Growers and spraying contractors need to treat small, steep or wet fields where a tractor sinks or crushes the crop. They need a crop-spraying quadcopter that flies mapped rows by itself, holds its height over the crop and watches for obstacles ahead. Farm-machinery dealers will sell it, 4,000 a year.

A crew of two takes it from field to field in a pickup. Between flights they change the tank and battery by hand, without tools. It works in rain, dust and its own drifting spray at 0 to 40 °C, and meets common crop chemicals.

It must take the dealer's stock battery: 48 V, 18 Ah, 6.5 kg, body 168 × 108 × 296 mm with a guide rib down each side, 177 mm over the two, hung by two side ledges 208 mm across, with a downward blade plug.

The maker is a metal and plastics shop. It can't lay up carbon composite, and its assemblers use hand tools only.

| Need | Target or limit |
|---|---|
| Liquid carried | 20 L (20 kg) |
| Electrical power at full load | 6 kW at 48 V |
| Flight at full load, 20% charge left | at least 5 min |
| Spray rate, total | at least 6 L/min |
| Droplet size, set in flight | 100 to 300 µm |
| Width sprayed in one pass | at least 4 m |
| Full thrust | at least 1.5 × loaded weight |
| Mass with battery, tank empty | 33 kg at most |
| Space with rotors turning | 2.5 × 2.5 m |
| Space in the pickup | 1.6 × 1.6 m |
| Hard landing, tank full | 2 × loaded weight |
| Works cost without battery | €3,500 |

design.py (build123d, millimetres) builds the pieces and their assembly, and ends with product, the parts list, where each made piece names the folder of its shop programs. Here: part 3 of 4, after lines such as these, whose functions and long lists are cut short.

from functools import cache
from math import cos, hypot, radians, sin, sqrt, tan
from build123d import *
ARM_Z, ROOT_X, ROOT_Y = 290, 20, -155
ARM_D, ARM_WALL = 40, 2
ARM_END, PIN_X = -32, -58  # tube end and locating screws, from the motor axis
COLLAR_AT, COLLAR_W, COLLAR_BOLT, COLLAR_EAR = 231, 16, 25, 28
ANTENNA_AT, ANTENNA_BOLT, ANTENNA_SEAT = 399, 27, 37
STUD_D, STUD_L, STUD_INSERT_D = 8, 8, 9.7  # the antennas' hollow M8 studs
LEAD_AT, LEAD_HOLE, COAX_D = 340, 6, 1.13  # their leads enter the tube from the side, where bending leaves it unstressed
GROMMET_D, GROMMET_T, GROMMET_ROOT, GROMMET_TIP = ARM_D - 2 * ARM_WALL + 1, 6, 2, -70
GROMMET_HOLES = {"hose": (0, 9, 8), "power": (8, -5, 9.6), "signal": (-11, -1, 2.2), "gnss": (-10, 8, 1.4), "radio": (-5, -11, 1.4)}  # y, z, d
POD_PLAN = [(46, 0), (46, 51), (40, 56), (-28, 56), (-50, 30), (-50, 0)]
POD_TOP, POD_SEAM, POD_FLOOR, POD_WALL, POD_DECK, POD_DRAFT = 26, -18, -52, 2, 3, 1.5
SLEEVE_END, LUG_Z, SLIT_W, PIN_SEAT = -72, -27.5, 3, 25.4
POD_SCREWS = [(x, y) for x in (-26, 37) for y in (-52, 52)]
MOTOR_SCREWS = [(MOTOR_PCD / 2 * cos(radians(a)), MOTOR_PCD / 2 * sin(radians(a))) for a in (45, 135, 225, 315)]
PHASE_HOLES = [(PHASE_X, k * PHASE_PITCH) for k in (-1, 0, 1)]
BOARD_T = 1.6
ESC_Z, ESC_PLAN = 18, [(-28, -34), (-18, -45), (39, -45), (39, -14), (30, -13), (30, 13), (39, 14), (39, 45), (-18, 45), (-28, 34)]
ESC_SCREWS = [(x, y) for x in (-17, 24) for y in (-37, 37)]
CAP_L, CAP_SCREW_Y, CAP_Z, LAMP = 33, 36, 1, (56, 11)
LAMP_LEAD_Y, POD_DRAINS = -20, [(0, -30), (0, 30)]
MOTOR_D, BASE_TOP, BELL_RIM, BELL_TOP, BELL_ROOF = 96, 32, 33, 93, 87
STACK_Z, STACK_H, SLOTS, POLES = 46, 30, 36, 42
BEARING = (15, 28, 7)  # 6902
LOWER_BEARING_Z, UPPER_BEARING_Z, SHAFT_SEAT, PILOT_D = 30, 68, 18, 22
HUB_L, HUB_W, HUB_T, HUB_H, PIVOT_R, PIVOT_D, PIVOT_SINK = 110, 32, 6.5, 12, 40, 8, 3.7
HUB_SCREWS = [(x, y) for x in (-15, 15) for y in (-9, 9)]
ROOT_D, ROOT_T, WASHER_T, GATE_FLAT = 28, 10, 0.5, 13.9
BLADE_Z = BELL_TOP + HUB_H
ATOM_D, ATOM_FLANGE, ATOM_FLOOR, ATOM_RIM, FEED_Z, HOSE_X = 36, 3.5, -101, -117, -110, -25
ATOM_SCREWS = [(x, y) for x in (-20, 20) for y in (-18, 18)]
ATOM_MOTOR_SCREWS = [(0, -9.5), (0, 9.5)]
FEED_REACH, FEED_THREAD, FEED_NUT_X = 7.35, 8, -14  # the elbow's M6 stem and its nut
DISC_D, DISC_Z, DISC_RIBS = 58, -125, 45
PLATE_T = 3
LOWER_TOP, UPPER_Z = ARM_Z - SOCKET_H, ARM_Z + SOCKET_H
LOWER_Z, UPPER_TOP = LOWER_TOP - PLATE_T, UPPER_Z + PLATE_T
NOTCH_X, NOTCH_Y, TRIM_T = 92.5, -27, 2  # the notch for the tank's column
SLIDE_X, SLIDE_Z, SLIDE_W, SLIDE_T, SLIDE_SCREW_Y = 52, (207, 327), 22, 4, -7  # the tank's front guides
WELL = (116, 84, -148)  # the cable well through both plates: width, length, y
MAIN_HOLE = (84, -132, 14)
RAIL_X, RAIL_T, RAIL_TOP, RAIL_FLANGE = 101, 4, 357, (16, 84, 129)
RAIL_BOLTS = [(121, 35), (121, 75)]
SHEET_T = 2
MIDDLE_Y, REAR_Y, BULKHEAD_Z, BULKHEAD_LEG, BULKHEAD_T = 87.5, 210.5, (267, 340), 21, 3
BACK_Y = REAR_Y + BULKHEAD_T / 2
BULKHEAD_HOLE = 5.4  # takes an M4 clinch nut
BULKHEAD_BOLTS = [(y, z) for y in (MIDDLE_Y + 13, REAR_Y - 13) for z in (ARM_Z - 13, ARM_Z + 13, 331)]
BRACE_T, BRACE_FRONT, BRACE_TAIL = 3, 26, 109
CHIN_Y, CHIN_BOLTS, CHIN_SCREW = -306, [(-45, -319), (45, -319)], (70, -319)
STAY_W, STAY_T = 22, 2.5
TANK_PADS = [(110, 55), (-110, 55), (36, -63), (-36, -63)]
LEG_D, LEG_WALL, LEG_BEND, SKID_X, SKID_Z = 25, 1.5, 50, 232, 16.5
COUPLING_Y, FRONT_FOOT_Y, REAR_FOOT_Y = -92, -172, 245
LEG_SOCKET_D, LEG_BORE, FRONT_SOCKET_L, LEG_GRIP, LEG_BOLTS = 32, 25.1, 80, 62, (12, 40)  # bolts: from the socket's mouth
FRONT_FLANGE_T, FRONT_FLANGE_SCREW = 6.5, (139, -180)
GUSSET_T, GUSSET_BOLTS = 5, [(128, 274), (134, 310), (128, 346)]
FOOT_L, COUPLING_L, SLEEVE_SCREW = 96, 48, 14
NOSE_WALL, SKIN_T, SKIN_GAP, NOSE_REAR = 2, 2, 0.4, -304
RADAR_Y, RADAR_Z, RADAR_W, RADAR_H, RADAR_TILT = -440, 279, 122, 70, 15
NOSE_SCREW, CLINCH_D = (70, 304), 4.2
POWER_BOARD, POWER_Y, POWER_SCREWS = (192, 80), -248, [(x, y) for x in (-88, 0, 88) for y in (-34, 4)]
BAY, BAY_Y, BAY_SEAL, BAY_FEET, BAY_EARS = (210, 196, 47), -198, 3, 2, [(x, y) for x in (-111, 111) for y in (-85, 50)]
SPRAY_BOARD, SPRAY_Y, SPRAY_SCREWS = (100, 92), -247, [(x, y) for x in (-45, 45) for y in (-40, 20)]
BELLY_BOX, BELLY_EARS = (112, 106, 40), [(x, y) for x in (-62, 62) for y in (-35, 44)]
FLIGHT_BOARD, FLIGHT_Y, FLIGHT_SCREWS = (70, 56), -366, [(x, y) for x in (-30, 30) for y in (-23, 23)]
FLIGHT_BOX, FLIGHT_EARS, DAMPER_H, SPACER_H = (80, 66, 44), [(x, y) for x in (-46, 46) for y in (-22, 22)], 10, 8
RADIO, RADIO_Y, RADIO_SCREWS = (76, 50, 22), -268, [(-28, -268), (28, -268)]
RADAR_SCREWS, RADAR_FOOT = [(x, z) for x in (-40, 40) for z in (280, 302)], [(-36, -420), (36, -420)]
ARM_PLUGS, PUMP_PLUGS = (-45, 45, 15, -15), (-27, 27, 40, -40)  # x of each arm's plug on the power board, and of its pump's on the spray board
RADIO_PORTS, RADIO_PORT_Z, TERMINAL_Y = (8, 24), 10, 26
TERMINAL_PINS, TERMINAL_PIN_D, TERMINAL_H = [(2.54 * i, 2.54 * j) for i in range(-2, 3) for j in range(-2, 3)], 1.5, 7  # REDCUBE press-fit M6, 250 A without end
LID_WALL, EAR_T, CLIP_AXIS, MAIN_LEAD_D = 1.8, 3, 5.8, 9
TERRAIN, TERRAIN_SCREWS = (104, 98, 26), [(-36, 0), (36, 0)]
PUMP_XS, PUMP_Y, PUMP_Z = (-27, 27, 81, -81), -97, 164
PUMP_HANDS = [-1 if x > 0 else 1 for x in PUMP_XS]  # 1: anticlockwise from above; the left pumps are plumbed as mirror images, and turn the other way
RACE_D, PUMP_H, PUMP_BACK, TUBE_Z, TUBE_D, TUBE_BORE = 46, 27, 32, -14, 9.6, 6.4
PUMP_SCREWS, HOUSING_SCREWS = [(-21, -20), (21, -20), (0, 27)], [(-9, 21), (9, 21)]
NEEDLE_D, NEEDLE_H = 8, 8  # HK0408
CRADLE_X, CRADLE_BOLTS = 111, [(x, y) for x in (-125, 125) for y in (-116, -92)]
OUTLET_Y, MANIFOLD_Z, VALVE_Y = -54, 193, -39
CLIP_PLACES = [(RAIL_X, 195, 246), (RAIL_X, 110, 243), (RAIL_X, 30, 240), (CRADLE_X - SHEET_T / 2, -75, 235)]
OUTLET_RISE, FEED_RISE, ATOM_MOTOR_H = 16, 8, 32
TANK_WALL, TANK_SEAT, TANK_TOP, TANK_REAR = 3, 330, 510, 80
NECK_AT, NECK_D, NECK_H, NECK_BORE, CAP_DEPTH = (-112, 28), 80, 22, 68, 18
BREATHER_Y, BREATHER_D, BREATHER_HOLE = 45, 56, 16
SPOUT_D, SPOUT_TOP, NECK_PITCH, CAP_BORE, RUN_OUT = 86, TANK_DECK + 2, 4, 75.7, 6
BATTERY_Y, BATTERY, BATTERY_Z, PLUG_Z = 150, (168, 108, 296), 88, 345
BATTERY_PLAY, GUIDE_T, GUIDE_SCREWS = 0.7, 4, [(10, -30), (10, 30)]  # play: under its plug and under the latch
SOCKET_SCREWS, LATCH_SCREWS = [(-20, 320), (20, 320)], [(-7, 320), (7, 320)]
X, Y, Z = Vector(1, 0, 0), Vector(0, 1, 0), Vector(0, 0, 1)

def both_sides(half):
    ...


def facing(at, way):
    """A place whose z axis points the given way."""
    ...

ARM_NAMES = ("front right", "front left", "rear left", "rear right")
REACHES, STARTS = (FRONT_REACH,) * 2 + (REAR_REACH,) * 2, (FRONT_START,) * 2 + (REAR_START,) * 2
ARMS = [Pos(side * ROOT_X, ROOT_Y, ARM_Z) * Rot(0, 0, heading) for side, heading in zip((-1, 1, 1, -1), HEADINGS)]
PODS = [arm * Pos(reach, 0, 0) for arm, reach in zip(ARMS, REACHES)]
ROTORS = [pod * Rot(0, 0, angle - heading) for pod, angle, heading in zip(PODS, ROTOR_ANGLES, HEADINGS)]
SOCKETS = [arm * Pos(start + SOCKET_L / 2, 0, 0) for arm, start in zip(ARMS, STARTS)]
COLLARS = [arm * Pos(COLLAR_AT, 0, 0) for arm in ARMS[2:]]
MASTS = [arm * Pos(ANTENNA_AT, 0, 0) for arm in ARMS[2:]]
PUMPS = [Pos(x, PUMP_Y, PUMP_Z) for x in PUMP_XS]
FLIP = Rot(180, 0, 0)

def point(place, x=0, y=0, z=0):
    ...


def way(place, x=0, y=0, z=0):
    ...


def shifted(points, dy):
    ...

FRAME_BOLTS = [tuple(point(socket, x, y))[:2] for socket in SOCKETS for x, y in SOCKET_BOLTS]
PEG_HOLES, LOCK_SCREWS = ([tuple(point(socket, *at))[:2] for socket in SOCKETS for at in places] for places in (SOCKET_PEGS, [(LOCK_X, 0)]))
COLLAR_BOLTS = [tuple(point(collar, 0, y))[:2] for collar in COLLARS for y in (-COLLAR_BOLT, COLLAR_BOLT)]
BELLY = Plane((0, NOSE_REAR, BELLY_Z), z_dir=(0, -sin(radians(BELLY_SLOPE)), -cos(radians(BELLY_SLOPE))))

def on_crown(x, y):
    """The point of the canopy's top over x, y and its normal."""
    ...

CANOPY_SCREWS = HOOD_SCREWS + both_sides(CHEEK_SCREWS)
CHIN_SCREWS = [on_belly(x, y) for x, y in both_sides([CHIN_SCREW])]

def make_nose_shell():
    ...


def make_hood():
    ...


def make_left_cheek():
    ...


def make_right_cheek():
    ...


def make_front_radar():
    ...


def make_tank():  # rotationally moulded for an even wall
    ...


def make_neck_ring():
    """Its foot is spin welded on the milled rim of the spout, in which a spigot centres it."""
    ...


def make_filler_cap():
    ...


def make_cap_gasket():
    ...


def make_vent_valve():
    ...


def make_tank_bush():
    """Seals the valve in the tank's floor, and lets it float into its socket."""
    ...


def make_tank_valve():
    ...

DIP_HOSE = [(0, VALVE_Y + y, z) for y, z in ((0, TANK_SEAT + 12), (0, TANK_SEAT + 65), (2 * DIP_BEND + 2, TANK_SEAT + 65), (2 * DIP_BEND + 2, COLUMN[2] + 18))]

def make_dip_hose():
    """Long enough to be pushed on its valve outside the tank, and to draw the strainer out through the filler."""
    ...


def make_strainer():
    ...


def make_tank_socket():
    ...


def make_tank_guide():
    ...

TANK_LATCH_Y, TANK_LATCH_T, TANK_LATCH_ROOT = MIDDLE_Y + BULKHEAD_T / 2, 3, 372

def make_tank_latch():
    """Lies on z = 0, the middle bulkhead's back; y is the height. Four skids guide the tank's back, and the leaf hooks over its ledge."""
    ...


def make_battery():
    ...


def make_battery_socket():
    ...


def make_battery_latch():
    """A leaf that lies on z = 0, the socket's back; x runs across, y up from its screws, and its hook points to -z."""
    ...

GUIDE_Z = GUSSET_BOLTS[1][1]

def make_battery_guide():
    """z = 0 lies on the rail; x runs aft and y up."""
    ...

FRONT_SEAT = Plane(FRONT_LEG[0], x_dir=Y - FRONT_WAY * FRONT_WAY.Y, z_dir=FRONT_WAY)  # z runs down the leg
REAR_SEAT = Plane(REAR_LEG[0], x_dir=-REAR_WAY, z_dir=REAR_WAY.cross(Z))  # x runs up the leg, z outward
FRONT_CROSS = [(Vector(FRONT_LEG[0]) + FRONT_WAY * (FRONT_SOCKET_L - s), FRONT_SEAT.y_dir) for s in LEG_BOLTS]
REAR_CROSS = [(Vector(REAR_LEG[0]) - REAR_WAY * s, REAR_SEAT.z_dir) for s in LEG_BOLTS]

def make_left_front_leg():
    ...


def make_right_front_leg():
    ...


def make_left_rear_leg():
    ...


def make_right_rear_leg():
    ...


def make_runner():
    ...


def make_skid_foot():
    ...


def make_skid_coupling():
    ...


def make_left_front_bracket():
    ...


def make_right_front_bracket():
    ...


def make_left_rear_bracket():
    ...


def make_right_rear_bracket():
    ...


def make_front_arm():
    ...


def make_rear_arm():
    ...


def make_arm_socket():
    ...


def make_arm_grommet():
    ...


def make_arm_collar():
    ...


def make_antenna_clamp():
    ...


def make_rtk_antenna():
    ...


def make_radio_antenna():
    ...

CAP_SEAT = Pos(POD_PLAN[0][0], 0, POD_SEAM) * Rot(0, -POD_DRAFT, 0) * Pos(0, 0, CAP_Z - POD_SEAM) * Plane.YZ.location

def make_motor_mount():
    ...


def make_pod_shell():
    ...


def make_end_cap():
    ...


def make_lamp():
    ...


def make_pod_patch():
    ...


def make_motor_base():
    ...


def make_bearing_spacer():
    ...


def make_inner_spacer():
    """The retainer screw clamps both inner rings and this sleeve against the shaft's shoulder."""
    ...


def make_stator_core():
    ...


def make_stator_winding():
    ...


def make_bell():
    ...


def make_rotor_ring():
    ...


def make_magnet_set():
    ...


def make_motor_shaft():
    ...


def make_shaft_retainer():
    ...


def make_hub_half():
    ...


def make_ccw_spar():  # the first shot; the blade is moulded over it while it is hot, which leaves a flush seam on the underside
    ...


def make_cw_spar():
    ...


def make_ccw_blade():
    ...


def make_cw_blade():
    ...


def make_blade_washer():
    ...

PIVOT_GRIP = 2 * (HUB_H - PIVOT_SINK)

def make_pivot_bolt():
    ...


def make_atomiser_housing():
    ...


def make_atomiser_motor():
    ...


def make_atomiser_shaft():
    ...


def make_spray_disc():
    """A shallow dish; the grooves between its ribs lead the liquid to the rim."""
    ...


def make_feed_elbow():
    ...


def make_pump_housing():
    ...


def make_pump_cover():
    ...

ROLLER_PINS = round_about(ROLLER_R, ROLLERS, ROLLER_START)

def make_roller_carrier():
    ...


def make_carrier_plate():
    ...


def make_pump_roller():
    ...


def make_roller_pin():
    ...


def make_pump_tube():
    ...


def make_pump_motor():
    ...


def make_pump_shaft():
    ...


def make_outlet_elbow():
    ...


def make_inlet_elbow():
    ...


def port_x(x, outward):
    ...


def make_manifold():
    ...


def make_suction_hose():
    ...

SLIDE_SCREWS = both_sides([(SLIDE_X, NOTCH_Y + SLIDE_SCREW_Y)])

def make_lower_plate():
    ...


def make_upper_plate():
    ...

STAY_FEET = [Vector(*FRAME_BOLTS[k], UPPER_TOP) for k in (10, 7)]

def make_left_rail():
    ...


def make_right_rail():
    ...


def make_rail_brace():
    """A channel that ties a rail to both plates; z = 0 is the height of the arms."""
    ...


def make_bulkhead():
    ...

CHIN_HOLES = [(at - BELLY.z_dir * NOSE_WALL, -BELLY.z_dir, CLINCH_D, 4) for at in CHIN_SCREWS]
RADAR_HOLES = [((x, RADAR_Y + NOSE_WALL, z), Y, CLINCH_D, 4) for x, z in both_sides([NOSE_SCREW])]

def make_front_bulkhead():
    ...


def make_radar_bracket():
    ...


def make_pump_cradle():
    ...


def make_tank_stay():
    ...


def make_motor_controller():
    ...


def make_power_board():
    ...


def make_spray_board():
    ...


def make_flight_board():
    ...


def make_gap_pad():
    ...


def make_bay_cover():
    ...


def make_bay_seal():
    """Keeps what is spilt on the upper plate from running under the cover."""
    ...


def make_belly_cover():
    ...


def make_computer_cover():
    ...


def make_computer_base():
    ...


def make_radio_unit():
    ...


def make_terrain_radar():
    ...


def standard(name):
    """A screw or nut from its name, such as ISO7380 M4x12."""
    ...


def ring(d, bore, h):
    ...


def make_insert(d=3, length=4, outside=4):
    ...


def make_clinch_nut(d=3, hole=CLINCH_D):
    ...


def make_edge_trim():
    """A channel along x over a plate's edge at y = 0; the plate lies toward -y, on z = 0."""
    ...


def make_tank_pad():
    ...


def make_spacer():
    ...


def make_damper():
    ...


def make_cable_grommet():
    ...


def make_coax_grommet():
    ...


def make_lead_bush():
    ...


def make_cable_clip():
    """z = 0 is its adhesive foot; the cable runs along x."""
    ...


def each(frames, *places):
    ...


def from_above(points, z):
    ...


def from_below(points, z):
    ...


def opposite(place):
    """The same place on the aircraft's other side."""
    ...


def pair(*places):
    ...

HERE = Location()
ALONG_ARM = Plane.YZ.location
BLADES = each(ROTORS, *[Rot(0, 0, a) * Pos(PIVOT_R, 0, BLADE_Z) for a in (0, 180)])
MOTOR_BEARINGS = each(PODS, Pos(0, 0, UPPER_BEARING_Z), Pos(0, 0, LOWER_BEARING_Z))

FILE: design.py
PATCHES = each(PODS, *[Pos(1, 0, 0) * Rot(0, 0, a) * Pos(0, -POD_PLAN[2][1], POD_SEAM) * Rot(90 - POD_DRAFT, 0, 0) * Pos(0, 15, 0) for a in (0, 180)])
CONTROLLERS = each(PODS, Pos(0, 0, ESC_Z) * FLIP)
GROMMETS = [place * ALONG_ARM for arm, pod, start in zip(ARMS, PODS, STARTS) for place in (arm * Pos(start + GROMMET_ROOT, 0, 0), pod * Pos(GROMMET_TIP, 0, 0))]
STAY = Plane(STAY_FEET[0], x_dir=STAY_FEET[1] - STAY_FEET[0], z_dir=Z).location
GUIDE = Plane((RAIL_X, BATTERY_Y, GUIDE_Z), x_dir=Y, z_dir=-X).location
LATCH = Plane((0, BACK_Y + 30, LATCH_SCREWS[0][1]), x_dir=-X, z_dir=Y).location
FEET, COUPLINGS = ([Plane((x, y, SKID_Z), x_dir=-X, z_dir=Y).location for x in (SKID_X, -SKID_X) for y in ys] for ys in ((FRONT_FOOT_Y, REAR_FOOT_Y), (COUPLING_Y,)))
LEG_SEATS = [(at, along * (LEG_SOCKET_D / 2 - 0.45 + s * tan(radians(0.8)))) for (at, along), s in zip(FRONT_CROSS, LEG_BOLTS)] + [(at, along * (LEG_SOCKET_D / 2 + 0.5)) for at, along in REAR_CROSS]

POWER_PLACE, BAY_PLACE = Pos(0, POWER_Y, UPPER_TOP + SPACER_H), Pos(0, BAY_Y, UPPER_TOP + BAY_FEET)
BELLY_PLACE = Pos(0, SPRAY_Y, LOWER_Z) * Rot(0, 180, 0)
COMPUTER_PLACE = Pos(0, FLIGHT_Y, LOWER_TOP + DAMPER_H + PLATE_T)
SPRAY_PLACE, FLIGHT_PLACE = BELLY_PLACE * Pos(0, 0, SPACER_H), COMPUTER_PLACE * Pos(0, 0, SPACER_H)
BOARD_FEET = [place * Pos(x, y) for place, screws in ((POWER_PLACE, POWER_SCREWS), (SPRAY_PLACE, SPRAY_SCREWS), (FLIGHT_PLACE, FLIGHT_SCREWS)) for x, y in screws]
CLIPS = pair(*[Plane(at, x_dir=Y, z_dir=-X).location for at in CLIP_PLACES])
TRIMS = [Pos(side * NOTCH_X, 32, z) * Rot(0, 0, side * 90) for z in (LOWER_Z, UPPER_Z) for side in (-1, 1)]
TANK_LATCH = Plane((0, TANK_LATCH_Y, 0), x_dir=-X, z_dir=Y).location
LEAD_ENTRIES = each(ARMS[2:], facing((LEAD_AT, -ARM_D / 2, 0), -Y))
ANTENNA_SEATS = each(MASTS, Pos(0, 0, ANTENNA_SEAT), FLIP * Pos(0, 0, ANTENNA_SEAT))
CLINCH_NUTS = [facing(Vector(at) + along * SHEET_T, along) for at, along, *_ in CHIN_HOLES + RADAR_HOLES]
CAP_PLACE = Pos(*NECK_AT, SPOUT_TOP + NECK_H + 1.6)
PORTS = {outward: [Pos(port_x(x, outward), y, PUMP_Z + TUBE_Z) * Rot(0, 0, -90) for x in PUMP_XS] for outward, y in ((1, VALVE_Y), (-1, OUTLET_Y))}

FASTENERS = {
    "Mount clamp screw": ("ISO4762 M4x16", each(PODS, facing((PIN_X, 7.9, LUG_Z), Y))),
    "Mount locating screw": ("ISO7380 M5x8", each(PODS, *[facing((PIN_X, s * PIN_SEAT, 0), Y * s) for s in (-1, 1)])),
    "Motor screw": ("ISO7380 M5x10", each(PODS, *from_below(MOTOR_SCREWS, POD_TOP - POD_DECK))),
    "Retainer screw": ("ISO7380 M6x12", each(PODS, Pos(0, 0, LOWER_BEARING_Z - 1.6) * FLIP)),
    "Controller screw": ("ISO7380 M3x8", each(PODS, *from_below(ESC_SCREWS, ESC_Z - BOARD_T))),
    "Pod screw": ("ISO4762 M3x8", each(PODS, *from_below(POD_SCREWS, POD_SEAM - 2))),
    "End cap screw": ("ISO4762 M3x8", each(PODS, *[CAP_SEAT * Pos(s * CAP_SCREW_Y, 0, 2.5) for s in (-1, 1)])),
    "Atomiser screw": ("TAPPING 2.9x9.5", each(PODS, *from_below(ATOM_SCREWS, POD_FLOOR - ATOM_FLANGE))),
    "Atomiser motor screw": ("ISO7380 M3x8", each(PODS, *from_below(ATOM_MOTOR_SCREWS, ATOM_FLOOR - 2.5))),
    "Feed nut": ("ISO4035 M6", each(PODS, Plane((FEED_NUT_X, 0, FEED_Z), x_dir=Z, z_dir=X).location)),
    "Disc screw": ("ISO4762 M2x6", each(PODS, Pos(0, 0, DISC_Z) * FLIP)),
    "Hub screw": ("ISO7380 M4x30", each(ROTORS, *from_above(HUB_SCREWS, BLADE_Z + HUB_H))),
    "Pivot nut": ("ISO7040 M6", each(BLADES, Pos(0, 0, PIVOT_GRIP / 2))),
    "Frame bolt": ("ISO4762 M5x70", [Pos(x, y, UPPER_TOP + STAY_T * (abs(x) > 135)) for x, y in FRAME_BOLTS]),
    "Frame nut": ("ISO7040 M5", from_below(FRAME_BOLTS[:2] + FRAME_BOLTS[4:6] + FRAME_BOLTS[8:], LOWER_Z)),
    "Arm locating screw": ("ISO7380 M5x12", from_below(LOCK_SCREWS[:2], LOWER_Z) + from_above(LOCK_SCREWS[2:], UPPER_TOP)),
    "Plate screw": ("ISO7380 M4x12", from_above(CHIN_BOLTS + CRADLE_BOLTS, LOWER_TOP) + from_above(RADAR_FOOT, LOWER_TOP + SHEET_T) + from_above(both_sides(RAIL_BOLTS), UPPER_TOP)),
    "Plate nut": ("ISO10511 M4", from_below(CHIN_BOLTS + CRADLE_BOLTS, LOWER_Z - SHEET_T) + from_below(RADAR_FOOT, LOWER_Z) + from_below(both_sides(RAIL_BOLTS), UPPER_Z - BRACE_T)),
    "Rail screw": ("ISO7380 M4x16", from_below(both_sides(RAIL_BOLTS), LOWER_Z - RAIL_T)),
    "Rail nut": ("ISO10511 M4", from_above(both_sides(RAIL_BOLTS), LOWER_TOP + BRACE_T)),
    "Brace screw": ("ISO7380 M4x16", pair(*[facing((RAIL_X + RAIL_T + BRACE_T, y, z), X) for y, z in BULKHEAD_BOLTS[:2]])),
    "Bulkhead screw": ("ISO7380 M4x14", pair(*[facing((RAIL_X + RAIL_T, y, z), X) for y, z in BULKHEAD_BOLTS[2:]])),
    "Bulkhead nut": ("ISO10511 M4", pair(*[facing((RAIL_X - BULKHEAD_T, y, z), -X) for y, z in BULKHEAD_BOLTS])),
    "Gusset screw": ("ISO7380 M5x16", pair(*[facing((RAIL_X + RAIL_T + GUSSET_T, y, z), X) for y, z in GUSSET_BOLTS])),
    "Gusset nut": ("ISO7040 M5", pair(*[facing((RAIL_X, y, z), -X) for y, z in GUSSET_BOLTS])),
    "Guide screw": ("ISO7380 M4x8", each(pair(GUIDE), *from_above(GUIDE_SCREWS, GUIDE_T))),
    "Bracket screw": ("ISO7380 M5x10", from_above(both_sides([FRONT_FLANGE_SCREW]), LOWER_TOP)),
    "Leg bolt": ("ISO7380 M5x40", pair(*[facing(at + out, out) for at, out in LEG_SEATS])),
    "Leg nut": ("ISO7040 M5", pair(*[facing(at - out, -out) for at, out in LEG_SEATS])),
    "Skid screw": ("TAPPING 3.5x9.5", each(FEET + COUPLINGS, *[facing((0, SKID_Z - 0.12, s * SLEEVE_SCREW), Y) for s in (-1, 1)])),
    "Collar screw": ("ISO7380 M4x8", from_below(COLLAR_BOLTS, LOWER_Z)),
    "Collar clamp screw": ("ISO4762 M4x14", each(COLLARS, facing((0, 7, COLLAR_EAR), Y))),
    "Antenna screw": ("ISO4762 M3x14", each(MASTS, *from_above([(0, -ANTENNA_BOLT), (0, ANTENNA_BOLT)], 4))),
    "Antenna nut": ("ISO10511 M3", each(MASTS, *from_below([(0, -ANTENNA_BOLT), (0, ANTENNA_BOLT)], -4))),
    "Pump screw": ("ISO4762 M3x40", each(PUMPS, *from_below(PUMP_SCREWS, -PUMP_H - 2.5))),
    "Pump housing screw": ("ISO7380 M3x10", each(PUMPS, *from_below(HOUSING_SCREWS, -2.5))),
    "Board screw": ("ISO7380 M3x6", each(BOARD_FEET, Pos(0, 0, BOARD_T))),
    "Bay screw": ("ISO7380 M3x8", each([BAY_PLACE], *from_above(BAY_EARS, EAR_T))),
    "Belly screw": ("ISO7380 M3x6", each([BELLY_PLACE], *from_above(BELLY_EARS, EAR_T))),
    "Computer screw": ("ISO7380 M3x10", each([COMPUTER_PLACE], *from_above(FLIGHT_EARS, EAR_T))),
    "Radio screw": ("ISO7380 M4x10", from_below(RADIO_SCREWS, LOWER_Z)),
    "Radar screw": ("ISO7380 M3x8", [facing((x, RADAR_Y + NOSE_WALL + SHEET_T, z), Y) for x, z in RADAR_SCREWS]),
    "Terrain screw": ("ISO7380 M3x8", each([BELLY_PLACE], *from_below(TERRAIN_SCREWS, BELLY_BOX[2] - LID_WALL))),
    "Nose screw": ("ISO7380 M3x6", [facing((x, RADAR_Y, z), -Y) for x, z in both_sides([NOSE_SCREW])] + [facing(at, BELLY.z_dir) for at in CHIN_SCREWS]),
    "Tank socket screw": ("ISO7380 M3x6", from_above([(-15, VALVE_Y), (15, VALVE_Y)], UPPER_TOP + 3)),
    "Tank guide screw": ("ISO7380 M3x6", from_above(SLIDE_SCREWS, UPPER_TOP + 3)),
    "Tank latch screw": ("ISO7380 M4x10", each([TANK_LATCH], *from_above(SOCKET_SCREWS, TANK_LATCH_T))),
    "Battery socket screw": ("ISO7380 M4x10", [facing((x, BACK_Y - BULKHEAD_T, z), -Y) for x, z in SOCKET_SCREWS]),
    "Latch screw": ("ISO7380 M3x8", each([LATCH], *[Pos(x, 0, 2.5) for x, _ in LATCH_SCREWS])),
}

COUNTS = {}


def copies(name, piece, places=(HERE,)):
    COUNTS[name] = len(places)
    return [place * piece for place in places]


def fasteners(name):
    return copies(name, standard(FASTENERS[name][0]), FASTENERS[name][1])


# ---------------------------------------------------------------- wiring and hoses
# Rails
#   +48V        13S pack (its switch, fuse and BMS cut all drives) > 2 x 25 mm2 > 250 A terminals of the power board: spraying with a full tank takes 131 A at the budget's 46.1 kg and 145 A at 49.5 kg, 290 A for seconds
#   +48V        power board > XT90 > 2 x AWG10 in each arm > XT90 > motor controller: hover takes 30 A at 46.1 kg and 34 A at 49.5 kg, 72 A for seconds; the BMS trips on a short
#   +48V_PUMPS  6.3 A fuse on the power board > 6-way plug > 4 x AWG22 > spray board: 3 A; a 1.5 A fuse for each pump, whose current is held to 1.4 A without end
#   +48V_SPRAY  3 A fuse on each motor controller > AWG22 > atomiser: 1.9 A
#   +12V        converter behind a 1 A fuse on the power board > 8-way plug, two ways blanked > flight board: 1 A; radio unit and front radar have a fuse each there
#   +12V, +3V3  made on each motor controller (gate drivers, fused lamp) and on the spray board (terrain radar, fused liquid sensor)
# Buses
#   CAN         flight board and the four motor controllers alone
#   AUX         flight board, spray board, battery and both radars
# Loads
#   rotors      three half bridges with amplified four-wire shunts, sensorless, by three AWG12 leads with bullet plugs
#   atomisers   built-in driver, speed line from the motor controller's J4
#   pumps       low-side switches, shunts and Hall counters on the spray board's J1 to J4; J2 and J3 reverse the left pumps
#   lamps       switched by the motor controller's J5
#   antennas    four coaxial leads through the rear arms to the radio unit

CAN = [("CANH", "yellow", 0.05), ("CANL", "green", 0.05)]
AUX = [("AUXH", "white", 0.05), ("AUXL", "blue", 0.05)]
BOARD_EDGE_Y = SPRAY_Y + SPRAY_BOARD[1] / 2
SEALED_PLUG = {"mm2": 0.34, "amps": 3}  # JST JWPF
CUT_LENGTHS = {
    **{f"{arm.capitalize()} {lead}": [length] for arm in ARM_NAMES for lead, length in (("atomiser", 150), ("lamp", 105), ("phase U", 110), ("phase V", 110), ("phase W", 110))},
    "Front right power": [125, 615, 125], "Front right bus": [65, 105, 615, 100], "Front right hose": [270, 615, 93, 49], "Front right pump": [130],
    "Front left power": [120, 615, 125], "Front left bus": [65, 110, 615, 100], "Front left hose": [270, 615, 93, 49], "Front left pump": [130],
    "Rear left power": [155, 795, 125], "Rear left bus": [65, 165, 795, 100], "Rear left hose": [255, 795, 93, 49], "Rear left pump": [140],
    "Rear right power": [155, 795, 125], "Rear right bus": [65, 175, 795, 100], "Rear right hose": [255, 795, 93, 49], "Rear right pump": [140],
    "Rear left gnss lead": [32, 155, 260, 100], "Rear left radio lead": [32, 140, 260, 100], "Rear right gnss lead": [32, 160, 260, 100], "Rear right radio lead": [32, 150, 260, 100],
    "Battery plus": [150, 85, 80, 106, 80, 57, 102], "Battery minus": [150, 85, 80, 106, 80, 57, 102], "Battery bus": [155, 91, 81, 65, 95, 90, 140],
    "Spray board feed": [205, 60], "Flight board feed": [170, 62, 90], "Radio link": [65], "Front radar link": [60], "Terrain radar link": [115], "Liquid sensor": [170, 44],
}


def socket(board_name, ref, **more):
    return {"board": board_name, "ref": ref, **more}


def lead(copy, at, out, by="lead", **more):
    return {"on": copy, "by": by, "at": Vector(at), "out": out, **more}


def stuck(by, copy, at, along=Y, **more):
    return {"by": by, "on": copy, "at": at, "along": along, **more}


def harness(name, after, first, last, route=(), wires=(), cable=None, cover=None):
    """One run from end to end. The route lists points and holds; a wire is (net, size and colour, amps), pin to like pin."""
    lengths, holds = iter(CUT_LENGTHS.get(name, ())), {}
    run = ["a", next(lengths, 0)]
    for stop in route:
        if isinstance(stop, dict):
            holds[f"h{len(holds) + 1}"] = stop
            run += [f"h{len(holds)}", next(lengths, 0)]
        else:
            run.append([round(v, 1) for v in stop])
    cover = "twisted" if wires and wires[-1][0] in ("CANL", "AUXL") else cover
    return {"name": name, "after": after, "ends": {"a": first, "b": last}, "holds": holds, "runs": [{"via": run + ["b"], "cover": cover} if cover else run + ["b"]],
            "wires": [[net, f"a.{pin}", f"b.{pin}", size, amps] for pin, (net, size, amps) in enumerate(wires, 1)],
            "cables": [{**cable, "from": "a", "to": "b"}] if cable else []}


def cores(gauge, *nets):
    return [(net, f"AWG{gauge} silicone {colour}", amps) for net, colour, amps in nets]


def bus(gauge, rail, amps, signals=AUX):
    return cores(gauge, (rail, "red", amps), ("GND", "black", amps), *signals)


def through_arm(k, hole, to_pod=True):
    """The way up to an arm's root grommet, and on to the one at its tip."""
    y, z, _ = GROMMET_HOLES[hole]
    stations = (STARTS[k] + GROMMET_ROOT, REACHES[k] + GROMMET_TIP)[:1 + to_pod]
    return [point(ARMS[k], STARTS[k] - 14, y, z), *({"by": f"Arm grommet-{2 * k + n}", "at": point(ARMS[k], x + GROMMET_T / 2, y, z), "along": way(ARMS[k], 1), "after": f"Arm grommet-{2 * k + n}"}
                                                     for n, x in enumerate(stations, 1))]


def arm_harnesses(k):
    """The lines are threaded through the bare tube on the bench, with their plugs on; the slit grommets then go round them."""
    name, n, arm, pod, rear = ARM_NAMES[k].capitalize(), k + 1, ARMS[k], PODS[k], k > 1
    side, plug_x, pump_x, controller = 1 if PUMP_XS[k] > 0 else -1, ARM_PLUGS[k], PUMP_XS[k], f"Motor controller-{k + 1}"
    tube, screwed = f"{'Rear' if rear else 'Front'} arm-{k % 2 + 1}", f"Controller screw-{4 * n}"
    on_board = POWER_PLACE.position.Z + BOARD_T + 1.2

    def in_pod(*points):
        return [point(pod, *p) for p in points]

    if rear:
        power = [(plug_x, -165, 331), point(arm, 22, 0, 28), point(arm, 52, 12, 2)]
        signal = [(1.6 * plug_x, -236, 356), stuck("glue", "Power board-1", (side * 30, -212, on_board), after="@computer"), (side * 30, -175, 331), point(arm, 30, -12, 22)]
        hose = [(side * 61, -60, 197), (side * 55, -92, 213), (side * 44, -124, 226), point(arm, 22, 0, -32), point(arm, 38, 0, 0)]
    else:
        power = [(plug_x, -168, 330), (side * 40, -157, 310), point(arm, 28, 8, -2)]
        signal = [(1.3 * plug_x, -236, 356), stuck("glue", "Power board-1", (side * 60, -212, on_board), after="@computer"), (side * 58, -182, 329), (side * 53, -172, 312)]
        hose = [(side * 8, -60, 197), (side * 5.5, -95, 213), (side * 5.5, -132, 224), point(arm, -17, 0, -34), point(arm, -4, 0, 0)]
    plus, minus = [f"FEED{n}", f"PUMP{n}"][::PUMP_HANDS[k]]
    found = [
        harness(f"{name} power", tube, socket("Power board-1", f"J{n}", keyed="lead length", after="@computer"), socket(controller, "J1", by="XT90", out=-Z, after=screwed),
                power + through_arm(k, "power") + in_pod((-36, 9, -7), (-20, 16, -20), (4, 26, -38)), cores(10, ("GND", "black", 30), ("+48V", "red", 30))),
        harness(f"{name} bus", tube, socket("Power board-1", f"J{n + 4}", keyed="lead length", after="@computer"), socket(controller, "J3", keyed="lead length", after=screwed),
                signal + through_arm(k, "signal") + in_pod((-33, -12, -3), (-22, -24, -10), (-11, -35, -15)), cores(26, *CAN)),
        harness(f"{name} hose", tube, lead(f"Outlet elbow-{n}", point(PORTS[-1][k], z=OUTLET_RISE), Z, "fitting", after="@computer"),
                lead(f"Feed elbow-{n}", point(pod, HOSE_X, 0, FEED_Z + FEED_RISE), Z, "fitting", after="Pod screw-1"),
                hose + through_arm(k, "hose") + in_pod((-34, 0, 0)) + [{"by": f"Atomiser housing-{n}", "at": point(pod, HOSE_X, 0, POD_FLOOR - ATOM_FLANGE / 2), "along": -Z, "after": "Pod screw-1"}],
                cable={"kind": "clear PU hose", "d": GROMMET_HOLES["hose"][2]}),
        harness(f"{name} atomiser", "@computer", socket(controller, "J4", **SEALED_PLUG), lead(f"Atomiser motor-{n}", point(pod, z=ATOM_FLOOR + ATOM_MOTOR_H), Z),
                in_pod((28, -31, -28), (4, -31, -34), (-10, -16, -32), (-3, -2, -40)), cores(22, ("+48V_SPRAY", "red", 1.9), ("GND", "black", 1.9), ("SPEED", "white", 0.01))),
        harness(f"{name} lamp", f"End cap screw-{2 * n}", socket(controller, "J5", keyed="lead length"), lead(f"Lamp-{n}", point(pod * CAP_SEAT, z=CAP_L - 8), way(pod * CAP_SEAT, z=-1)),
                in_pod((28, -38, -14), (23, -29, -10), (27, LAMP_LEAD_Y, -7), (39, LAMP_LEAD_Y + 1, -5), (50, LAMP_LEAD_Y + 1, -5)), cores(24, ("+12V_LAMP", "red", 0.1), ("LAMP", "black", 0.1))),
        harness(f"{name} pump", "@computer", socket("Spray board-1", f"J{n}", keyed="lead length"), lead(f"Pump motor-{n}", point(PUMPS[k], 0, -16, 52), -Y),
                [(PUMP_PLUGS[k], BOARD_EDGE_Y + 12, 228), (0.9 * pump_x, -142, 215)],
                cores(24, (plus, "red", 0.75), (minus, "blue", 0.75), (f"COUNT{n}", "white", 0.01), ("GND", "black", 0.01)), cover="braid")]
    for phase, ref, colour, (x, y) in zip("UVW", ("J2", "J6", "J7"), ("yellow", "blue", "black"), PHASE_HOLES):
        found.append(harness(f"{name} phase {phase}", screwed, lead(f"Stator winding-{n}", point(pod, x, y, STACK_Z - 5), -Z), socket(controller, ref, by="bullet", out=-Z, amps=70, mm2=4),
                             in_pod((x + 1.5, y, -4), (x - 11, 1.3 * y, -24)), cores(12, (phase, colour, 37))))
    for hole, antenna, up, x in (("gnss", "RTK antenna", 1, RADIO_PORTS[0]), ("radio", "Radio antenna", -1, RADIO_PORTS[1])) * rear:
        mast, entry = MASTS[k - 2], {"by": f"Coax grommet-{k - 1}", "at": point(arm, LEAD_AT, 1 - ARM_D / 2, up * 0.8), "along": way(arm, y=-1)}
        found.append(harness(
            f"{name} {hole} lead", f"Radio antenna-{k - 1}",
            lead("Radio unit-1", (side * x, RADIO_Y + RADIO[1] / 2 + 6, LOWER_TOP + RADIO_PORT_Z), Y, "SMA", fitted_in_place=True, keyed="coloured sleeves", after="@computer"),
            lead(f"{antenna}-{k - 1}", point(mast, z=up * (ANTENNA_SEAT - STUD_L)), -Z * up),
            [stuck("tape", "Lower plate-1", (side * x, -194, LOWER_TOP + 0.8), after="@computer"), point(arm, 40, -16, -14), *through_arm(k, hole, False), point(arm, LEAD_AT - 16, -3, up * 3), entry,
             point(arm, LEAD_AT + 9, -31, up * 7), point(mast, -42, -15, up * 21), point(mast, -24, 0, up * 23), point(mast, -10, 0, up * 21.5)], cable={"kind": "1.13 coax", "d": COAX_D}))
    return found


def body_harnesses():
    under, found = PLUG_Z - 34, []
    for k, (name, ref, net, colour, side) in enumerate((("Battery plus", "J9", "+48V", "red", 1), ("Battery minus", "J10", "GND", "black", -1))):
        x, y = side * MAIN_HOLE[0], MAIN_HOLE[1]
        clips = [{"by": f"Cable clip-{len(CLIP_PLACES) * k + n}", "at": (side * (at[0] - CLIP_AXIS), *at[1:]), "along": -Y} for n, at in enumerate(CLIP_PLACES, 1)]
        grommets = [{"by": f"Cable grommet-{2 * k + n}", "at": (x, y, z + PLATE_T / 2), "along": Z} for n, z in enumerate((LOWER_Z, UPPER_Z), 1)]
        found.append(harness(name, "@computer", lead("Battery socket-1", (side * 16, BACK_Y + 15, under), -Z), socket("Power board-1", ref, by="ring M6", mm2=25, amps=250, at=point(POWER_PLACE, x, TERMINAL_Y, BOARD_T + TERMINAL_H), out=Y, fitted_in_place=True),
                             [(side * 24, 226, 275), (side * 52, 234, 253), (side * 84, 226, 247), *clips[:3], (side * 102, -20, 238), clips[3], (side * 95, -110, 233), *grommets, (x, y - 8, 339), (x, y - 30, 347)], [(net, f"25 mm2 silicone {colour}", 131)]))
    return found + [
        harness("Battery bus", "@computer", lead("Battery socket-1", (0, BACK_Y + 7, under), -Z), socket("Power board-1", "J13", keyed="lead length"),
                [(15, 215, 268), (87, 219, 261), *[stuck("tape", "Left rail-1", (RAIL_X - 1.2, y, z)) for y, z in ((200, 257), (110, 253), (30, 249))], (100, 10, 250), (107, -6, 255),
                 stuck("tape", "Lower plate-1", (110, -30, LOWER_Z - 1.2)), (88, -70, 257), stuck("tape", "Lower plate-1", (58, -96, LOWER_Z - 1.2)), (52, -116, 260), (54, -132, 285),
                 stuck("tape", "Upper plate-1", (WELL[0] / 2 - 1.3, -142, UPPER_Z + PLATE_T / 2), Z), (54, -150, 338), (34, -225, 358)], cores(26, *AUX)),
        harness("Spray board feed", "@computer", socket("Power board-1", "J11", **SEALED_PLUG), socket("Spray board-1", "J5", **SEALED_PLUG),
                [(-10, -243, 361), (-2, -182, 354), (0, -164, 320), stuck("tape", "Lower plate-1", (0, WELL[2] - WELL[1] / 2 + 2.7, LOWER_Z + PLATE_T / 2), -Z), (0, -198, 234)],
                cores(22, *[("+48V_PUMPS", "red", 1.5)] * 2, *[("GND", "black", 1.5)] * 2, *AUX)),
        harness("Flight board feed", "@computer", socket("Power board-1", "J12"), socket("Flight board-1", "J1"), [(8, -244, 359), (2, -192, 347), (0, -174, 324), (2, -190, 310),
                 *[stuck("tape", "Upper plate-1", (5, y, UPPER_Z - 1.8)) for y in (-215, -275)], (12, -325, 315)], bus(24, "+12V", 1, CAN + AUX)),
        harness("Radio link", "@computer", socket("Flight board-1", "J2", keyed="lead length"), lead("Radio unit-1", (-10, RADIO_Y - RADIO[1] / 2, LOWER_TOP + 14), -Y),
                        wires=bus(26, "+12V_RADIO", 0.45, [("RADIO_TX", "white", 0.01), ("RADIO_RX", "grey", 0.01)]), cover="twisted"),
        harness("Front radar link", "@computer", socket("Flight board-1", "J3", keyed="lead length"), lead("Front radar-1", (0, RADAR_Y + NOSE_WALL, 288), Y), wires=bus(26, "+12V_RADAR", 0.35)),
        harness("Terrain radar link", "@computer", socket("Spray board-1", "J7"), lead("Terrain radar-1", point(BELLY_PLACE, 0, -20, BELLY_BOX[2]), Z),
                [(30, -250, 226), (5, -238, 234), (-10, -255, 238)], bus(26, "+12V", 0.25)),
        harness("Liquid sensor", "@computer", socket("Spray board-1", "J6"), lead("Tank socket-1", (0, VALVE_Y - 9, LOWER_Z - 3.5), -Y),
                [(-15, -190, 228), (-17, -150, 250), stuck("tape", "Lower plate-1", (-12, -88, LOWER_Z - 2))], cores(26, ("+12V_WET", "red", 0.02), ("GND", "black", 0.02), ("WET", "white", 0.01)), cover="braid")]


if __name__ == "__main__":
    canopy_seats = [facing(*on_crown(x, y)) for x, y in CANOPY_SCREWS]
    FASTENERS["Canopy screw"] = ("ISO7380 M3x6", canopy_seats)
    assembly = Compound(children=[
        *copies("Lower plate", make_lower_plate()),  # Lower plate
        *copies("Upper plate", make_upper_plate()),  # Upper plate
        *copies("Arm socket", make_arm_socket(), each(SOCKETS, HERE, FLIP)),  # Arm socket
        *copies("Left rail", make_left_rail()),  # Left rail
        *copies("Right rail", make_right_rail()),  # Right rail
        *copies("Rail brace", make_rail_brace(), [Pos(0, 0, ARM_Z), Pos(0, 0, ARM_Z) * Rot(0, 180, 0)]),  # Rail brace
        *copies("Bulkhead", make_bulkhead(), [Pos(0, MIDDLE_Y), Pos(0, REAR_Y) * Rot(0, 0, 180)]),  # Bulkhead
        *copies("Front bulkhead", make_front_bulkhead()),  # Front bulkhead
        *copies("Tank stay", make_tank_stay(), pair(STAY)),  # Tank stay
        *copies("Front arm", make_front_arm(), ARMS[:2]),  # Front arm
        *copies("Rear arm", make_rear_arm(), ARMS[2:]),  # Rear arm
        *copies("Arm grommet", make_arm_grommet(), GROMMETS),  # Arm grommet
        *copies("Coax grommet", make_coax_grommet(), LEAD_ENTRIES),  # Coax grommet
        *copies("Arm collar", make_arm_collar(), COLLARS),  # Arm collar
        *copies("Antenna clamp", make_antenna_clamp(), each(MASTS, HERE, FLIP)),  # Antenna clamp
        *copies("Antenna insert", make_insert(STUD_D, STUD_L, STUD_INSERT_D), ANTENNA_SEATS),  # Antenna insert
        *copies("RTK antenna", make_rtk_antenna(), each(MASTS, Pos(0, 0, ANTENNA_SEAT))),  # RTK antenna
        *copies("Radio antenna", make_radio_antenna(), each(MASTS, FLIP * Pos(0, 0, ANTENNA_SEAT))),  # Radio antenna
        *copies("Left front bracket", make_left_front_bracket(), [FRONT_SEAT.location]),  # Left front bracket
        *copies("Right front bracket", make_right_front_bracket(), [opposite(FRONT_SEAT.location)]),  # Right front bracket
        *copies("Left rear bracket", make_left_rear_bracket(), [REAR_SEAT.location]),  # Left rear bracket
        *copies("Right rear bracket", make_right_rear_bracket(), [opposite(REAR_SEAT.location)]),  # Right rear bracket
        *copies("Left front leg", make_left_front_leg()),  # Left front leg
        *copies("Right front leg", make_right_front_leg()),  # Right front leg
        *copies("Left rear leg", make_left_rear_leg()),  # Left rear leg
        *copies("Right rear leg", make_right_rear_leg()),  # Right rear leg
        *copies("Runner", make_runner(), [HERE, Pos(-2 * SKID_X, 0, 0)]),  # Runner
        *copies("Skid foot", make_skid_foot(), FEET),  # Skid foot
        *copies("Skid coupling", make_skid_coupling(), COUPLINGS),  # Skid coupling
        *copies("Motor mount", make_motor_mount(), PODS),  # Motor mount
        *copies("Pod shell", make_pod_shell(), PODS),  # Pod shell
        *copies("End cap", make_end_cap(), each(PODS, CAP_SEAT)),  # End cap
        *copies("Lamp", make_lamp(), each(PODS, CAP_SEAT)),  # Lamp
        *copies("Pod patch", make_pod_patch(), PATCHES),  # Pod patch
        *copies("Motor controller", make_motor_controller(), CONTROLLERS),  # Motor controller
        *copies("Gap pad", make_gap_pad(), each(PODS, Pos(0, 0, ESC_Z))),  # Gap pad
        *copies("Lead bush", make_lead_bush(), each(PODS, *from_above(PHASE_HOLES, POD_TOP - POD_DECK))),  # Lead bush
        *copies("Motor base", make_motor_base(), PODS),  # Motor base
        *copies("Stator core", make_stator_core(), PODS),  # Stator core
        *copies("Stator winding", make_stator_winding(), PODS),  # Stator winding
        *copies("Motor bearing outer", ring(BEARING[1], 19.6, BEARING[2]), MOTOR_BEARINGS),  # Motor bearing outer
        *copies("Motor bearing inner", ring(19.2, BEARING[0], BEARING[2]), MOTOR_BEARINGS),  # Motor bearing inner
        *copies("Bearing spacer", make_bearing_spacer(), each(PODS, Pos(0, 0, LOWER_BEARING_Z + BEARING[2]))),  # Bearing spacer
        *copies("Inner spacer", make_inner_spacer(), each(ROTORS, Pos(0, 0, LOWER_BEARING_Z + BEARING[2]))),  # Inner spacer
        *copies("Bell", make_bell(), ROTORS),  # Bell
        *copies("Rotor ring", make_rotor_ring(), ROTORS),  # Rotor ring
        *copies("Magnet set", make_magnet_set(), ROTORS),  # Magnet set
        *copies("Motor shaft", make_motor_shaft(), ROTORS),  # Motor shaft
        *copies("Shaft retainer", make_shaft_retainer(), each(ROTORS, Pos(0, 0, LOWER_BEARING_Z) * FLIP)),  # Shaft retainer
        *copies("Hub half", make_hub_half(), each(ROTORS, Pos(0, 0, BELL_TOP), Pos(0, 0, BLADE_Z + HUB_H) * FLIP)),  # Hub half
        *copies("CCW blade", make_ccw_blade(), BLADES[0:2] + BLADES[4:6]),  # CCW blade

        *copies("CW blade", make_cw_blade(), BLADES[2:4] + BLADES[6:8]),  # CW blade
        *copies("CCW spar", make_ccw_spar(), BLADES[0:2] + BLADES[4:6]),  # CCW spar
        *copies("CW spar", make_cw_spar(), BLADES[2:4] + BLADES[6:8]),  # CW spar
        *copies("Blade washer", make_blade_washer(), each(BLADES, FLIP * Pos(0, 0, ROOT_T / 2), Pos(0, 0, ROOT_T / 2))),  # Blade washer
        *copies("Pivot bolt", make_pivot_bolt(), each(BLADES, FLIP * Pos(0, 0, PIVOT_GRIP / 2))),  # Pivot bolt
        *copies("Atomiser housing", make_atomiser_housing(), PODS),  # Atomiser housing
        *copies("Atomiser motor", make_atomiser_motor(), each(PODS, Pos(0, 0, ATOM_FLOOR))),  # Atomiser motor
        *copies("Atomiser shaft", make_atomiser_shaft(), each(PODS, Pos(0, 0, ATOM_FLOOR))),  # Atomiser shaft
        *copies("Spray disc", make_spray_disc(), each(PODS, Pos(0, 0, DISC_Z))),  # Spray disc
        *copies("Feed elbow", make_feed_elbow(), each(PODS, Pos(HOSE_X, 0, FEED_Z))),  # Feed elbow
        *copies("Pump cradle", make_pump_cradle()),  # Pump cradle
        *copies("Pump motor", make_pump_motor(), PUMPS),  # Pump motor
        *copies("Pump shaft", make_pump_shaft(), PUMPS),  # Pump shaft
        *copies("Pump housing", make_pump_housing(), PUMPS),  # Pump housing
        *copies("Pump cover", make_pump_cover(), each(PUMPS, Pos(0, 0, -PUMP_H))),  # Pump cover
        *copies("Pump tube", make_pump_tube(), PUMPS),  # Pump tube
        *copies("Roller carrier", make_roller_carrier(), PUMPS),  # Roller carrier
        *copies("Carrier plate", make_carrier_plate(), PUMPS),  # Carrier plate
        *copies("Pump roller", make_pump_roller(), each(PUMPS, *from_above(ROLLER_PINS, TUBE_Z))),  # Pump roller
        *copies("Roller bearing", ring(NEEDLE_D, 4.03, NEEDLE_H), each(PUMPS, *from_above(ROLLER_PINS, TUBE_Z - NEEDLE_H / 2))),  # Roller bearing
        *copies("Roller pin", make_roller_pin(), each(PUMPS, *from_above(ROLLER_PINS, TUBE_Z - 10))),  # Roller pin
        *copies("Pump bearing outer", ring(11, 7.3, 5), each(PUMPS, Pos(0, 0, -PUMP_H - 5))),  # Pump bearing outer
        *copies("Pump bearing inner", ring(6.9, 5, 5), each(PUMPS, Pos(0, 0, -PUMP_H - 5))),  # Pump bearing inner
        *copies("Inlet elbow", make_inlet_elbow(), PORTS[1]),  # Inlet elbow
        *copies("Outlet elbow", make_outlet_elbow(), PORTS[-1]),  # Outlet elbow
        *copies("Manifold", make_manifold(), [Pos(0, VALVE_Y, MANIFOLD_Z)]),  # Manifold
        *copies("Suction hose", make_suction_hose(), [Pos(0, VALVE_Y)]),  # Suction hose
        *copies("Nose shell", make_nose_shell()),  # Nose shell
        *copies("Hood", make_hood()),  # Hood
        *copies("Left cheek", make_left_cheek()),  # Left cheek
        *copies("Right cheek", make_right_cheek()),  # Right cheek
        *copies("Canopy insert", make_insert(), each(canopy_seats, Pos(0, 0, -SKIN_T))),  # Canopy insert
        *copies("Clinch nut", make_clinch_nut(), CLINCH_NUTS),  # Clinch nut
        *copies("Front radar", make_front_radar()),  # Front radar
        *copies("Radar bracket", make_radar_bracket()),  # Radar bracket
        *copies("Radio unit", make_radio_unit(), [Pos(0, 0, LOWER_TOP)]),  # Radio unit
        *copies("Terrain radar", make_terrain_radar(), [BELLY_PLACE * Pos(0, 0, BELLY_BOX[2])]),  # Terrain radar
        *copies("Power board", make_power_board(), [POWER_PLACE]),  # Power board
        *copies("Bay seal", make_bay_seal(), [Pos(0, BAY_Y, UPPER_TOP)]),  # Bay seal
        *copies("Bay cover", make_bay_cover(), [BAY_PLACE]),  # Bay cover
        *copies("Spray board", make_spray_board(), [SPRAY_PLACE]),  # Spray board
        *copies("Belly cover", make_belly_cover(), [BELLY_PLACE]),  # Belly cover
        *copies("Flight board", make_flight_board(), [FLIGHT_PLACE]),  # Flight board
        *copies("Computer base", make_computer_base(), [COMPUTER_PLACE * Pos(0, 0, -PLATE_T)]),  # Computer base
        *copies("Computer cover", make_computer_cover(), [COMPUTER_PLACE]),  # Computer cover
        *copies("Damper", make_damper(), from_above(shifted(FLIGHT_EARS, FLIGHT_Y), LOWER_TOP)),  # Damper
        *copies("Spacer", make_spacer(), each(BOARD_FEET, Pos(0, 0, -SPACER_H))),  # Spacer
        *copies("Cable grommet", make_cable_grommet(), pair(Pos(*MAIN_HOLE[:2], LOWER_Z), Pos(*MAIN_HOLE[:2], UPPER_Z))),  # Cable grommet
        *copies("Cable clip", make_cable_clip(), CLIPS),  # Cable clip
        *copies("Tank", make_tank()),  # Tank
        *copies("Neck ring", make_neck_ring(), [Pos(*NECK_AT, SPOUT_TOP)]),  # Neck ring
        *copies("Filler cap", make_filler_cap(), [CAP_PLACE]),  # Filler cap
        *copies("Cap gasket", make_cap_gasket(), [CAP_PLACE * FLIP]),  # Cap gasket
        *copies("Vent valve", make_vent_valve(), [Pos(0, BREATHER_Y, TANK_TOP)]),  # Vent valve
        *copies("Tank bush", make_tank_bush(), [Pos(0, VALVE_Y, TANK_SEAT)]),  # Tank bush
        *copies("Edge trim", make_edge_trim(), TRIMS),  # Edge trim
        *copies("Tank valve", make_tank_valve(), [Pos(0, VALVE_Y, TANK_SEAT)]),  # Tank valve
        *copies("Dip hose", make_dip_hose()),  # Dip hose
        *copies("Strainer", make_strainer(), [Pos(DIP_HOSE[-1])]),  # Strainer
        *copies("Tank socket", make_tank_socket(), [Pos(0, VALVE_Y, UPPER_TOP)]),  # Tank socket
        *copies("Tank pad", make_tank_pad(), from_below(TANK_PADS, UPPER_TOP)),  # Tank pad
        *copies("Tank guide", make_tank_guide(), from_above(both_sides([(SLIDE_X, NOTCH_Y)]), 0)),  # Tank guide
        *copies("Tank latch", make_tank_latch(), [TANK_LATCH]),  # Tank latch
        *copies("Tank latch nut", make_clinch_nut(4, BULKHEAD_HOLE), each([TANK_LATCH], *from_below(SOCKET_SCREWS, -BULKHEAD_T))),  # Tank latch nut
        *copies("Battery", make_battery()),  # Battery
        *copies("Battery socket", make_battery_socket()),  # Battery socket
        *copies("Battery guide", make_battery_guide(), pair(GUIDE)),  # Battery guide
        *copies("Battery latch", make_battery_latch(), [LATCH]),  # Battery latch
        *fasteners("Mount clamp screw"),  # Mount clamp screw
        *fasteners("Mount locating screw"),  # Mount locating screw
        *fasteners("Motor screw"),  # Motor screw
        *fasteners("Retainer screw"),  # Retainer screw
        *fasteners("Controller screw"),  # Controller screw
        *fasteners("Pod screw"),  # Pod screw
        *fasteners("End cap screw"),  # End cap screw
        *fasteners("Atomiser screw"),  # Atomiser screw
        *fasteners("Atomiser motor screw"),  # Atomiser motor screw
        *fasteners("Feed nut"),  # Feed nut
        *fasteners("Disc screw"),  # Disc screw
        *fasteners("Hub screw"),  # Hub screw
        *fasteners("Pivot nut"),  # Pivot nut
        *fasteners("Frame bolt"),  # Frame bolt
        *fasteners("Frame nut"),  # Frame nut
        *fasteners("Plate screw"),  # Plate screw
        *fasteners("Plate nut"),  # Plate nut
        *fasteners("Rail screw"),  # Rail screw
        *fasteners("Rail nut"),  # Rail nut
        *fasteners("Brace screw"),  # Brace screw
        *fasteners("Bulkhead screw"),  # Bulkhead screw
        *fasteners("Bulkhead nut"),  # Bulkhead nut
        *fasteners("Gusset screw"),  # Gusset screw
        *fasteners("Gusset nut"),  # Gusset nut
        *fasteners("Guide screw"),  # Guide screw
        *fasteners("Bracket screw"),  # Bracket screw
        *fasteners("Leg bolt"),  # Leg bolt
        *fasteners("Leg nut"),  # Leg nut
        *fasteners("Skid screw"),  # Skid screw
        *fasteners("Collar screw"),  # Collar screw
        *fasteners("Collar clamp screw"),  # Collar clamp screw
        *fasteners("Antenna screw"),  # Antenna screw
        *fasteners("Antenna nut"),  # Antenna nut
        *fasteners("Pump screw"),  # Pump screw
        *fasteners("Board screw"),  # Board screw
        *fasteners("Bay screw"),  # Bay screw
        *fasteners("Belly screw"),  # Belly screw
        *fasteners("Computer screw"),  # Computer screw
        *fasteners("Radio screw"),  # Radio screw
        *fasteners("Radar screw"),  # Radar screw
        *fasteners("Terrain screw"),  # Terrain screw
        *fasteners("Nose screw"),  # Nose screw
        *fasteners("Tank socket screw"),  # Tank socket screw
        *fasteners("Battery socket screw"),  # Battery socket screw
        *fasteners("Latch screw"),  # Latch screw
        *fasteners("Arm locating screw"),  # Arm locating screw
        *fasteners("Pump housing screw"),  # Pump housing screw
        *fasteners("Tank guide screw"),  # Tank guide screw
        *fasteners("Tank latch screw"),  # Tank latch screw
        *fasteners("Canopy screw"),  # Canopy screw
    ])

    def every(*names):
        return [f"{name}-{n + 1}" for name in names for n in range(COUNTS[name])]

    def share(k, *names, of=4):
        """The copies that belong to the k-th of four arms or pumps, or of so many others."""
        return [copy for name in names for copy in every(name)[k * COUNTS[name] // of:(k + 1) * COUNTS[name] // of]]

    def joined(small, large, how):
        """Each copy of a piece with the copy of another that it sits on."""
        return [[copy, host, how] for k, host in enumerate(every(large)) for copy in share(k, small, of=COUNTS[large])]

    def put(names, source=None, travel=60):
        return {"put": [names] if isinstance(names, str) else names, **({"from": [round(v, 5) for v in source], "travel": travel} if source else {})}

    def screw_in(names):
        """Steps for screws and nuts: each comes along its own axis, and screws of one kind and direction come together."""
        batches = {}
        for copy in names:
            name, _, number = copy.rpartition("-")
            size, places = FASTENERS[name]
            source = tuple(round(v, 5) + 0 for v in way(places[int(number) - 1], z=1))
            batches.setdefault((name, source, float(size.split("x")[1]) + 3) if "x" in size else (copy, source, 12), []).append(copy)
        return [put(batch, source, travel) for (_, source, travel), batch in batches.items()]

    def tapped(d, pitch, mouths, along, depth, male=False):
        return [{"male": male, "d": d, "pitch": pitch, "from": Vector(at), "to": Vector(at) + along * depth} for at in mouths]

    BLACK, GREY, RED, RED_METAL, BLACK_METAL = "#232326 plastic", "#3c3c42 plastic", "#c8281c plastic", "#c8321e paint", "#28282b paint"
    BLACK_ANODISED, RED_ANODISED = "#28282b anodised aluminium", "#c8321e anodised aluminium"
    made = {
        ("aluminium 7075-T6", BLACK_ANODISED): "Lower plate, Upper plate, Hub half",
        ("aluminium 6061-T6", BLACK_ANODISED): "Front arm, Rear arm, Left front leg, Right front leg, Left rear leg, Right rear leg, Runner",
        ("aluminium 6061-T6", RED_ANODISED): "Motor base, Bell",
        ("aluminium 6061-T6", "aluminium"): "Bearing spacer, Inner spacer",
        ("aluminium 5052-H32", BLACK_ANODISED): "Left rail, Right rail, Rail brace, Bulkhead, Front bulkhead, Tank stay, Pump cradle, Radar bracket, Computer base",
        ("aluminium A380", BLACK_METAL): "Arm socket, Arm collar, Left front bracket, Right front bracket, Left rear bracket, Right rear bracket",
        ("aluminium A380", RED_METAL): "Motor mount",
        ("mild steel S235", "zinc steel"): "Rotor ring",
        ("stainless steel 420", "stainless steel"): "Motor shaft",
        ("PPS-GF40", BLACK): "CCW blade, CW blade, CCW spar, CW spar",
        ("PA6-GF30", BLACK): "Antenna clamp, Atomiser housing, Pump housing, Pump cover, Roller carrier, Carrier plate, Battery guide",
        ("PA6", BLACK): "Skid foot, Skid coupling",
        ("acetal (POM)", BLACK): "Spray disc, Battery latch, Tank latch, Tank guide, Pump roller",
        ("PC-ABS", RED): "Hood, Left cheek, Right cheek, Pod shell",
        ("PC-ABS", BLACK): "Nose shell, End cap",
        ("PC-ABS V0", BLACK): "Bay cover, Belly cover, Computer cover",
        ("HDPE", "#f1eee8 plastic"): "Tank, Neck ring",
        ("PP", "#e4e1de plastic"): "Filler cap",
        ("PET", "#d8dade plastic"): "Pod patch, Blade washer",
        ("rubber EPDM", "black rubber"): "Arm grommet",
        ("foam", "black rubber"): "Bay seal",  # self-adhesive closed-cell EPDM
        ("TPU", "clear"): "Suction hose",
        ("rubber FKM", "black rubber"): "Cap gasket",
        ("silicone", "#8fa3b8 plastic"): "Gap pad",  # self-adhesive, filled to conduct 3 W/mK
        ("FR4", "#1c5c34 plastic"): "Motor controller, Power board, Spray board, Flight board"}
    pieces = {name: {"folder": name.lower().replace(" ", "_"), "material": material, "finish": finish} for (material, finish), names in made.items() for name in names.split(", ")}
    pieces |= {name: {"bought": size, "finish": "stainless steel"} for name, (size, _) in FASTENERS.items()}
    STATOR = "wound stator 83 x 30 for a frameless outrunner motor, 36 slots, 80 rpm/V, 48 V 1450 W"
    ATOM_MOTOR = "sealed brushless motor 28 x 32, 48 V 90 W, 16000 rpm, with built-in driver"
    PUMP_MOTOR = "DC gear motor 48 V 35 W, 700 rpm, with two-wire Hall counter"
    pieces |= {
        "Stator core": {"bought": STATOR, "finish": "#5d9a55 paint", "material": "steel", "grams": 440},
        "Stator winding": {"bought": STATOR, "finish": "copper", "material": "copper", "grams": 170},
        "Magnet set": {"bought": "42 NdFeB arc magnets N42SH 30 x 5.3 x 2.8 in a spacing ring", "finish": "nickel", "material": "NdFeB", "grams": 140},
        "Motor bearing outer": {"bought": "BEARING 6902"}, "Motor bearing inner": {"bought": "BEARING 6902"},
        "Pump bearing outer": {"bought": "BEARING 685"}, "Pump bearing inner": {"bought": "BEARING 685"},
        "Shaft retainer": {"bought": "large washer ISO 7093 M6", "finish": "stainless steel", "material": "stainless steel", "grams": 3},
        "Pivot bolt": {"bought": "low-head shoulder screw 8 x 16, M6", "finish": "stainless steel", "material": "stainless steel", "grams": 11, "threads": tapped(6, 1, [(0, 0, 0.6 - PIVOT_GRIP)], -Z, 9, True)},
        "Lamp": {"bought": "potted LED marker lamp 12 V 1 W", "finish": "#4a4640 plastic", "material": "PC", "grams": 8},
        "Atomiser motor": {"bought": ATOM_MOTOR, "finish": "aluminium", "material": "aluminium", "grams": 68, "threads": tapped(3, 0.5, ATOM_MOTOR_SCREWS, Z, 7)},
        "Atomiser shaft": {"bought": ATOM_MOTOR, "finish": "stainless steel", "material": "stainless steel", "grams": 6, "threads": tapped(2, 0.4, [(0, 0, DISC_Z + 2 - ATOM_FLOOR)], Z, 6)},
        "Feed elbow": {"bought": "bulkhead elbow M6 with compression nut for 8 mm hose", "finish": "stainless steel", "material": "stainless steel", "grams": 7,
                       "threads": tapped(6, 1, [(FEED_REACH, 0, 0)], X, FEED_THREAD, True)},
        "Pump motor": {"bought": PUMP_MOTOR, "finish": BLACK_METAL, "material": "aluminium", "grams": 190, "threads": tapped(3, 0.5, [(x, y, SHEET_T) for x, y in PUMP_SCREWS + HOUSING_SCREWS], Z, 12)},
        "Pump shaft": {"bought": PUMP_MOTOR, "finish": "stainless steel", "material": "stainless steel", "grams": 17},
        "Pump tube": {"bought": "peristaltic pump hose 9.6 x 6.4", "finish": "#e8e0c8 plastic", "material": "TPE", "grams": 5, "tube": TUBE_D},
        "Roller pin": {"bought": "hardened dowel pin ISO 8734 4 x 20", "finish": "steel", "material": "bearing steel 100Cr6", "grams": 2},
        "Roller bearing": {"bought": "greased needle roller bearing HK0408", "finish": "steel", "material": "bearing steel 100Cr6", "grams": 1.6},
        "Inlet elbow": {"bought": "pump-tube end elbow, barb 6.4 to stem 10", "finish": BLACK, "material": "PP", "grams": 4},
        "Outlet elbow": {"bought": "pump-tube end elbow, barb 6.4, with compression nut for 8 mm hose", "finish": BLACK, "material": "PP", "grams": 3},
        "Manifold": {"bought": "push-in manifold 12 to 4 x 10", "finish": BLACK, "material": "PP", "grams": 32},
        "Tank valve": {"bought": "self-closing tank coupling 12, plug half with O-ring, barb 16 and hose barb 7", "finish": GREY, "material": "PP", "grams": 10},
        "Tank bush": {"bought": "top-hat tank grommet 22 x 16", "finish": "black rubber", "material": "rubber FKM", "grams": 4},
        "Edge trim": {"bought": "nylon edge wear strip for 3 mm sheet, 40 long", "finish": BLACK, "material": "PA6", "grams": 2},
        "Tank socket": {"bought": "tank coupling 12, socket half, with push-in port 12 and liquid sensor 12 V", "finish": GREY, "material": "PP", "grams": 22},
        "Strainer": {"bought": "weighted suction strainer 50 mesh with hose barb 7", "finish": "stainless steel", "material": "stainless steel 316", "grams": 25},
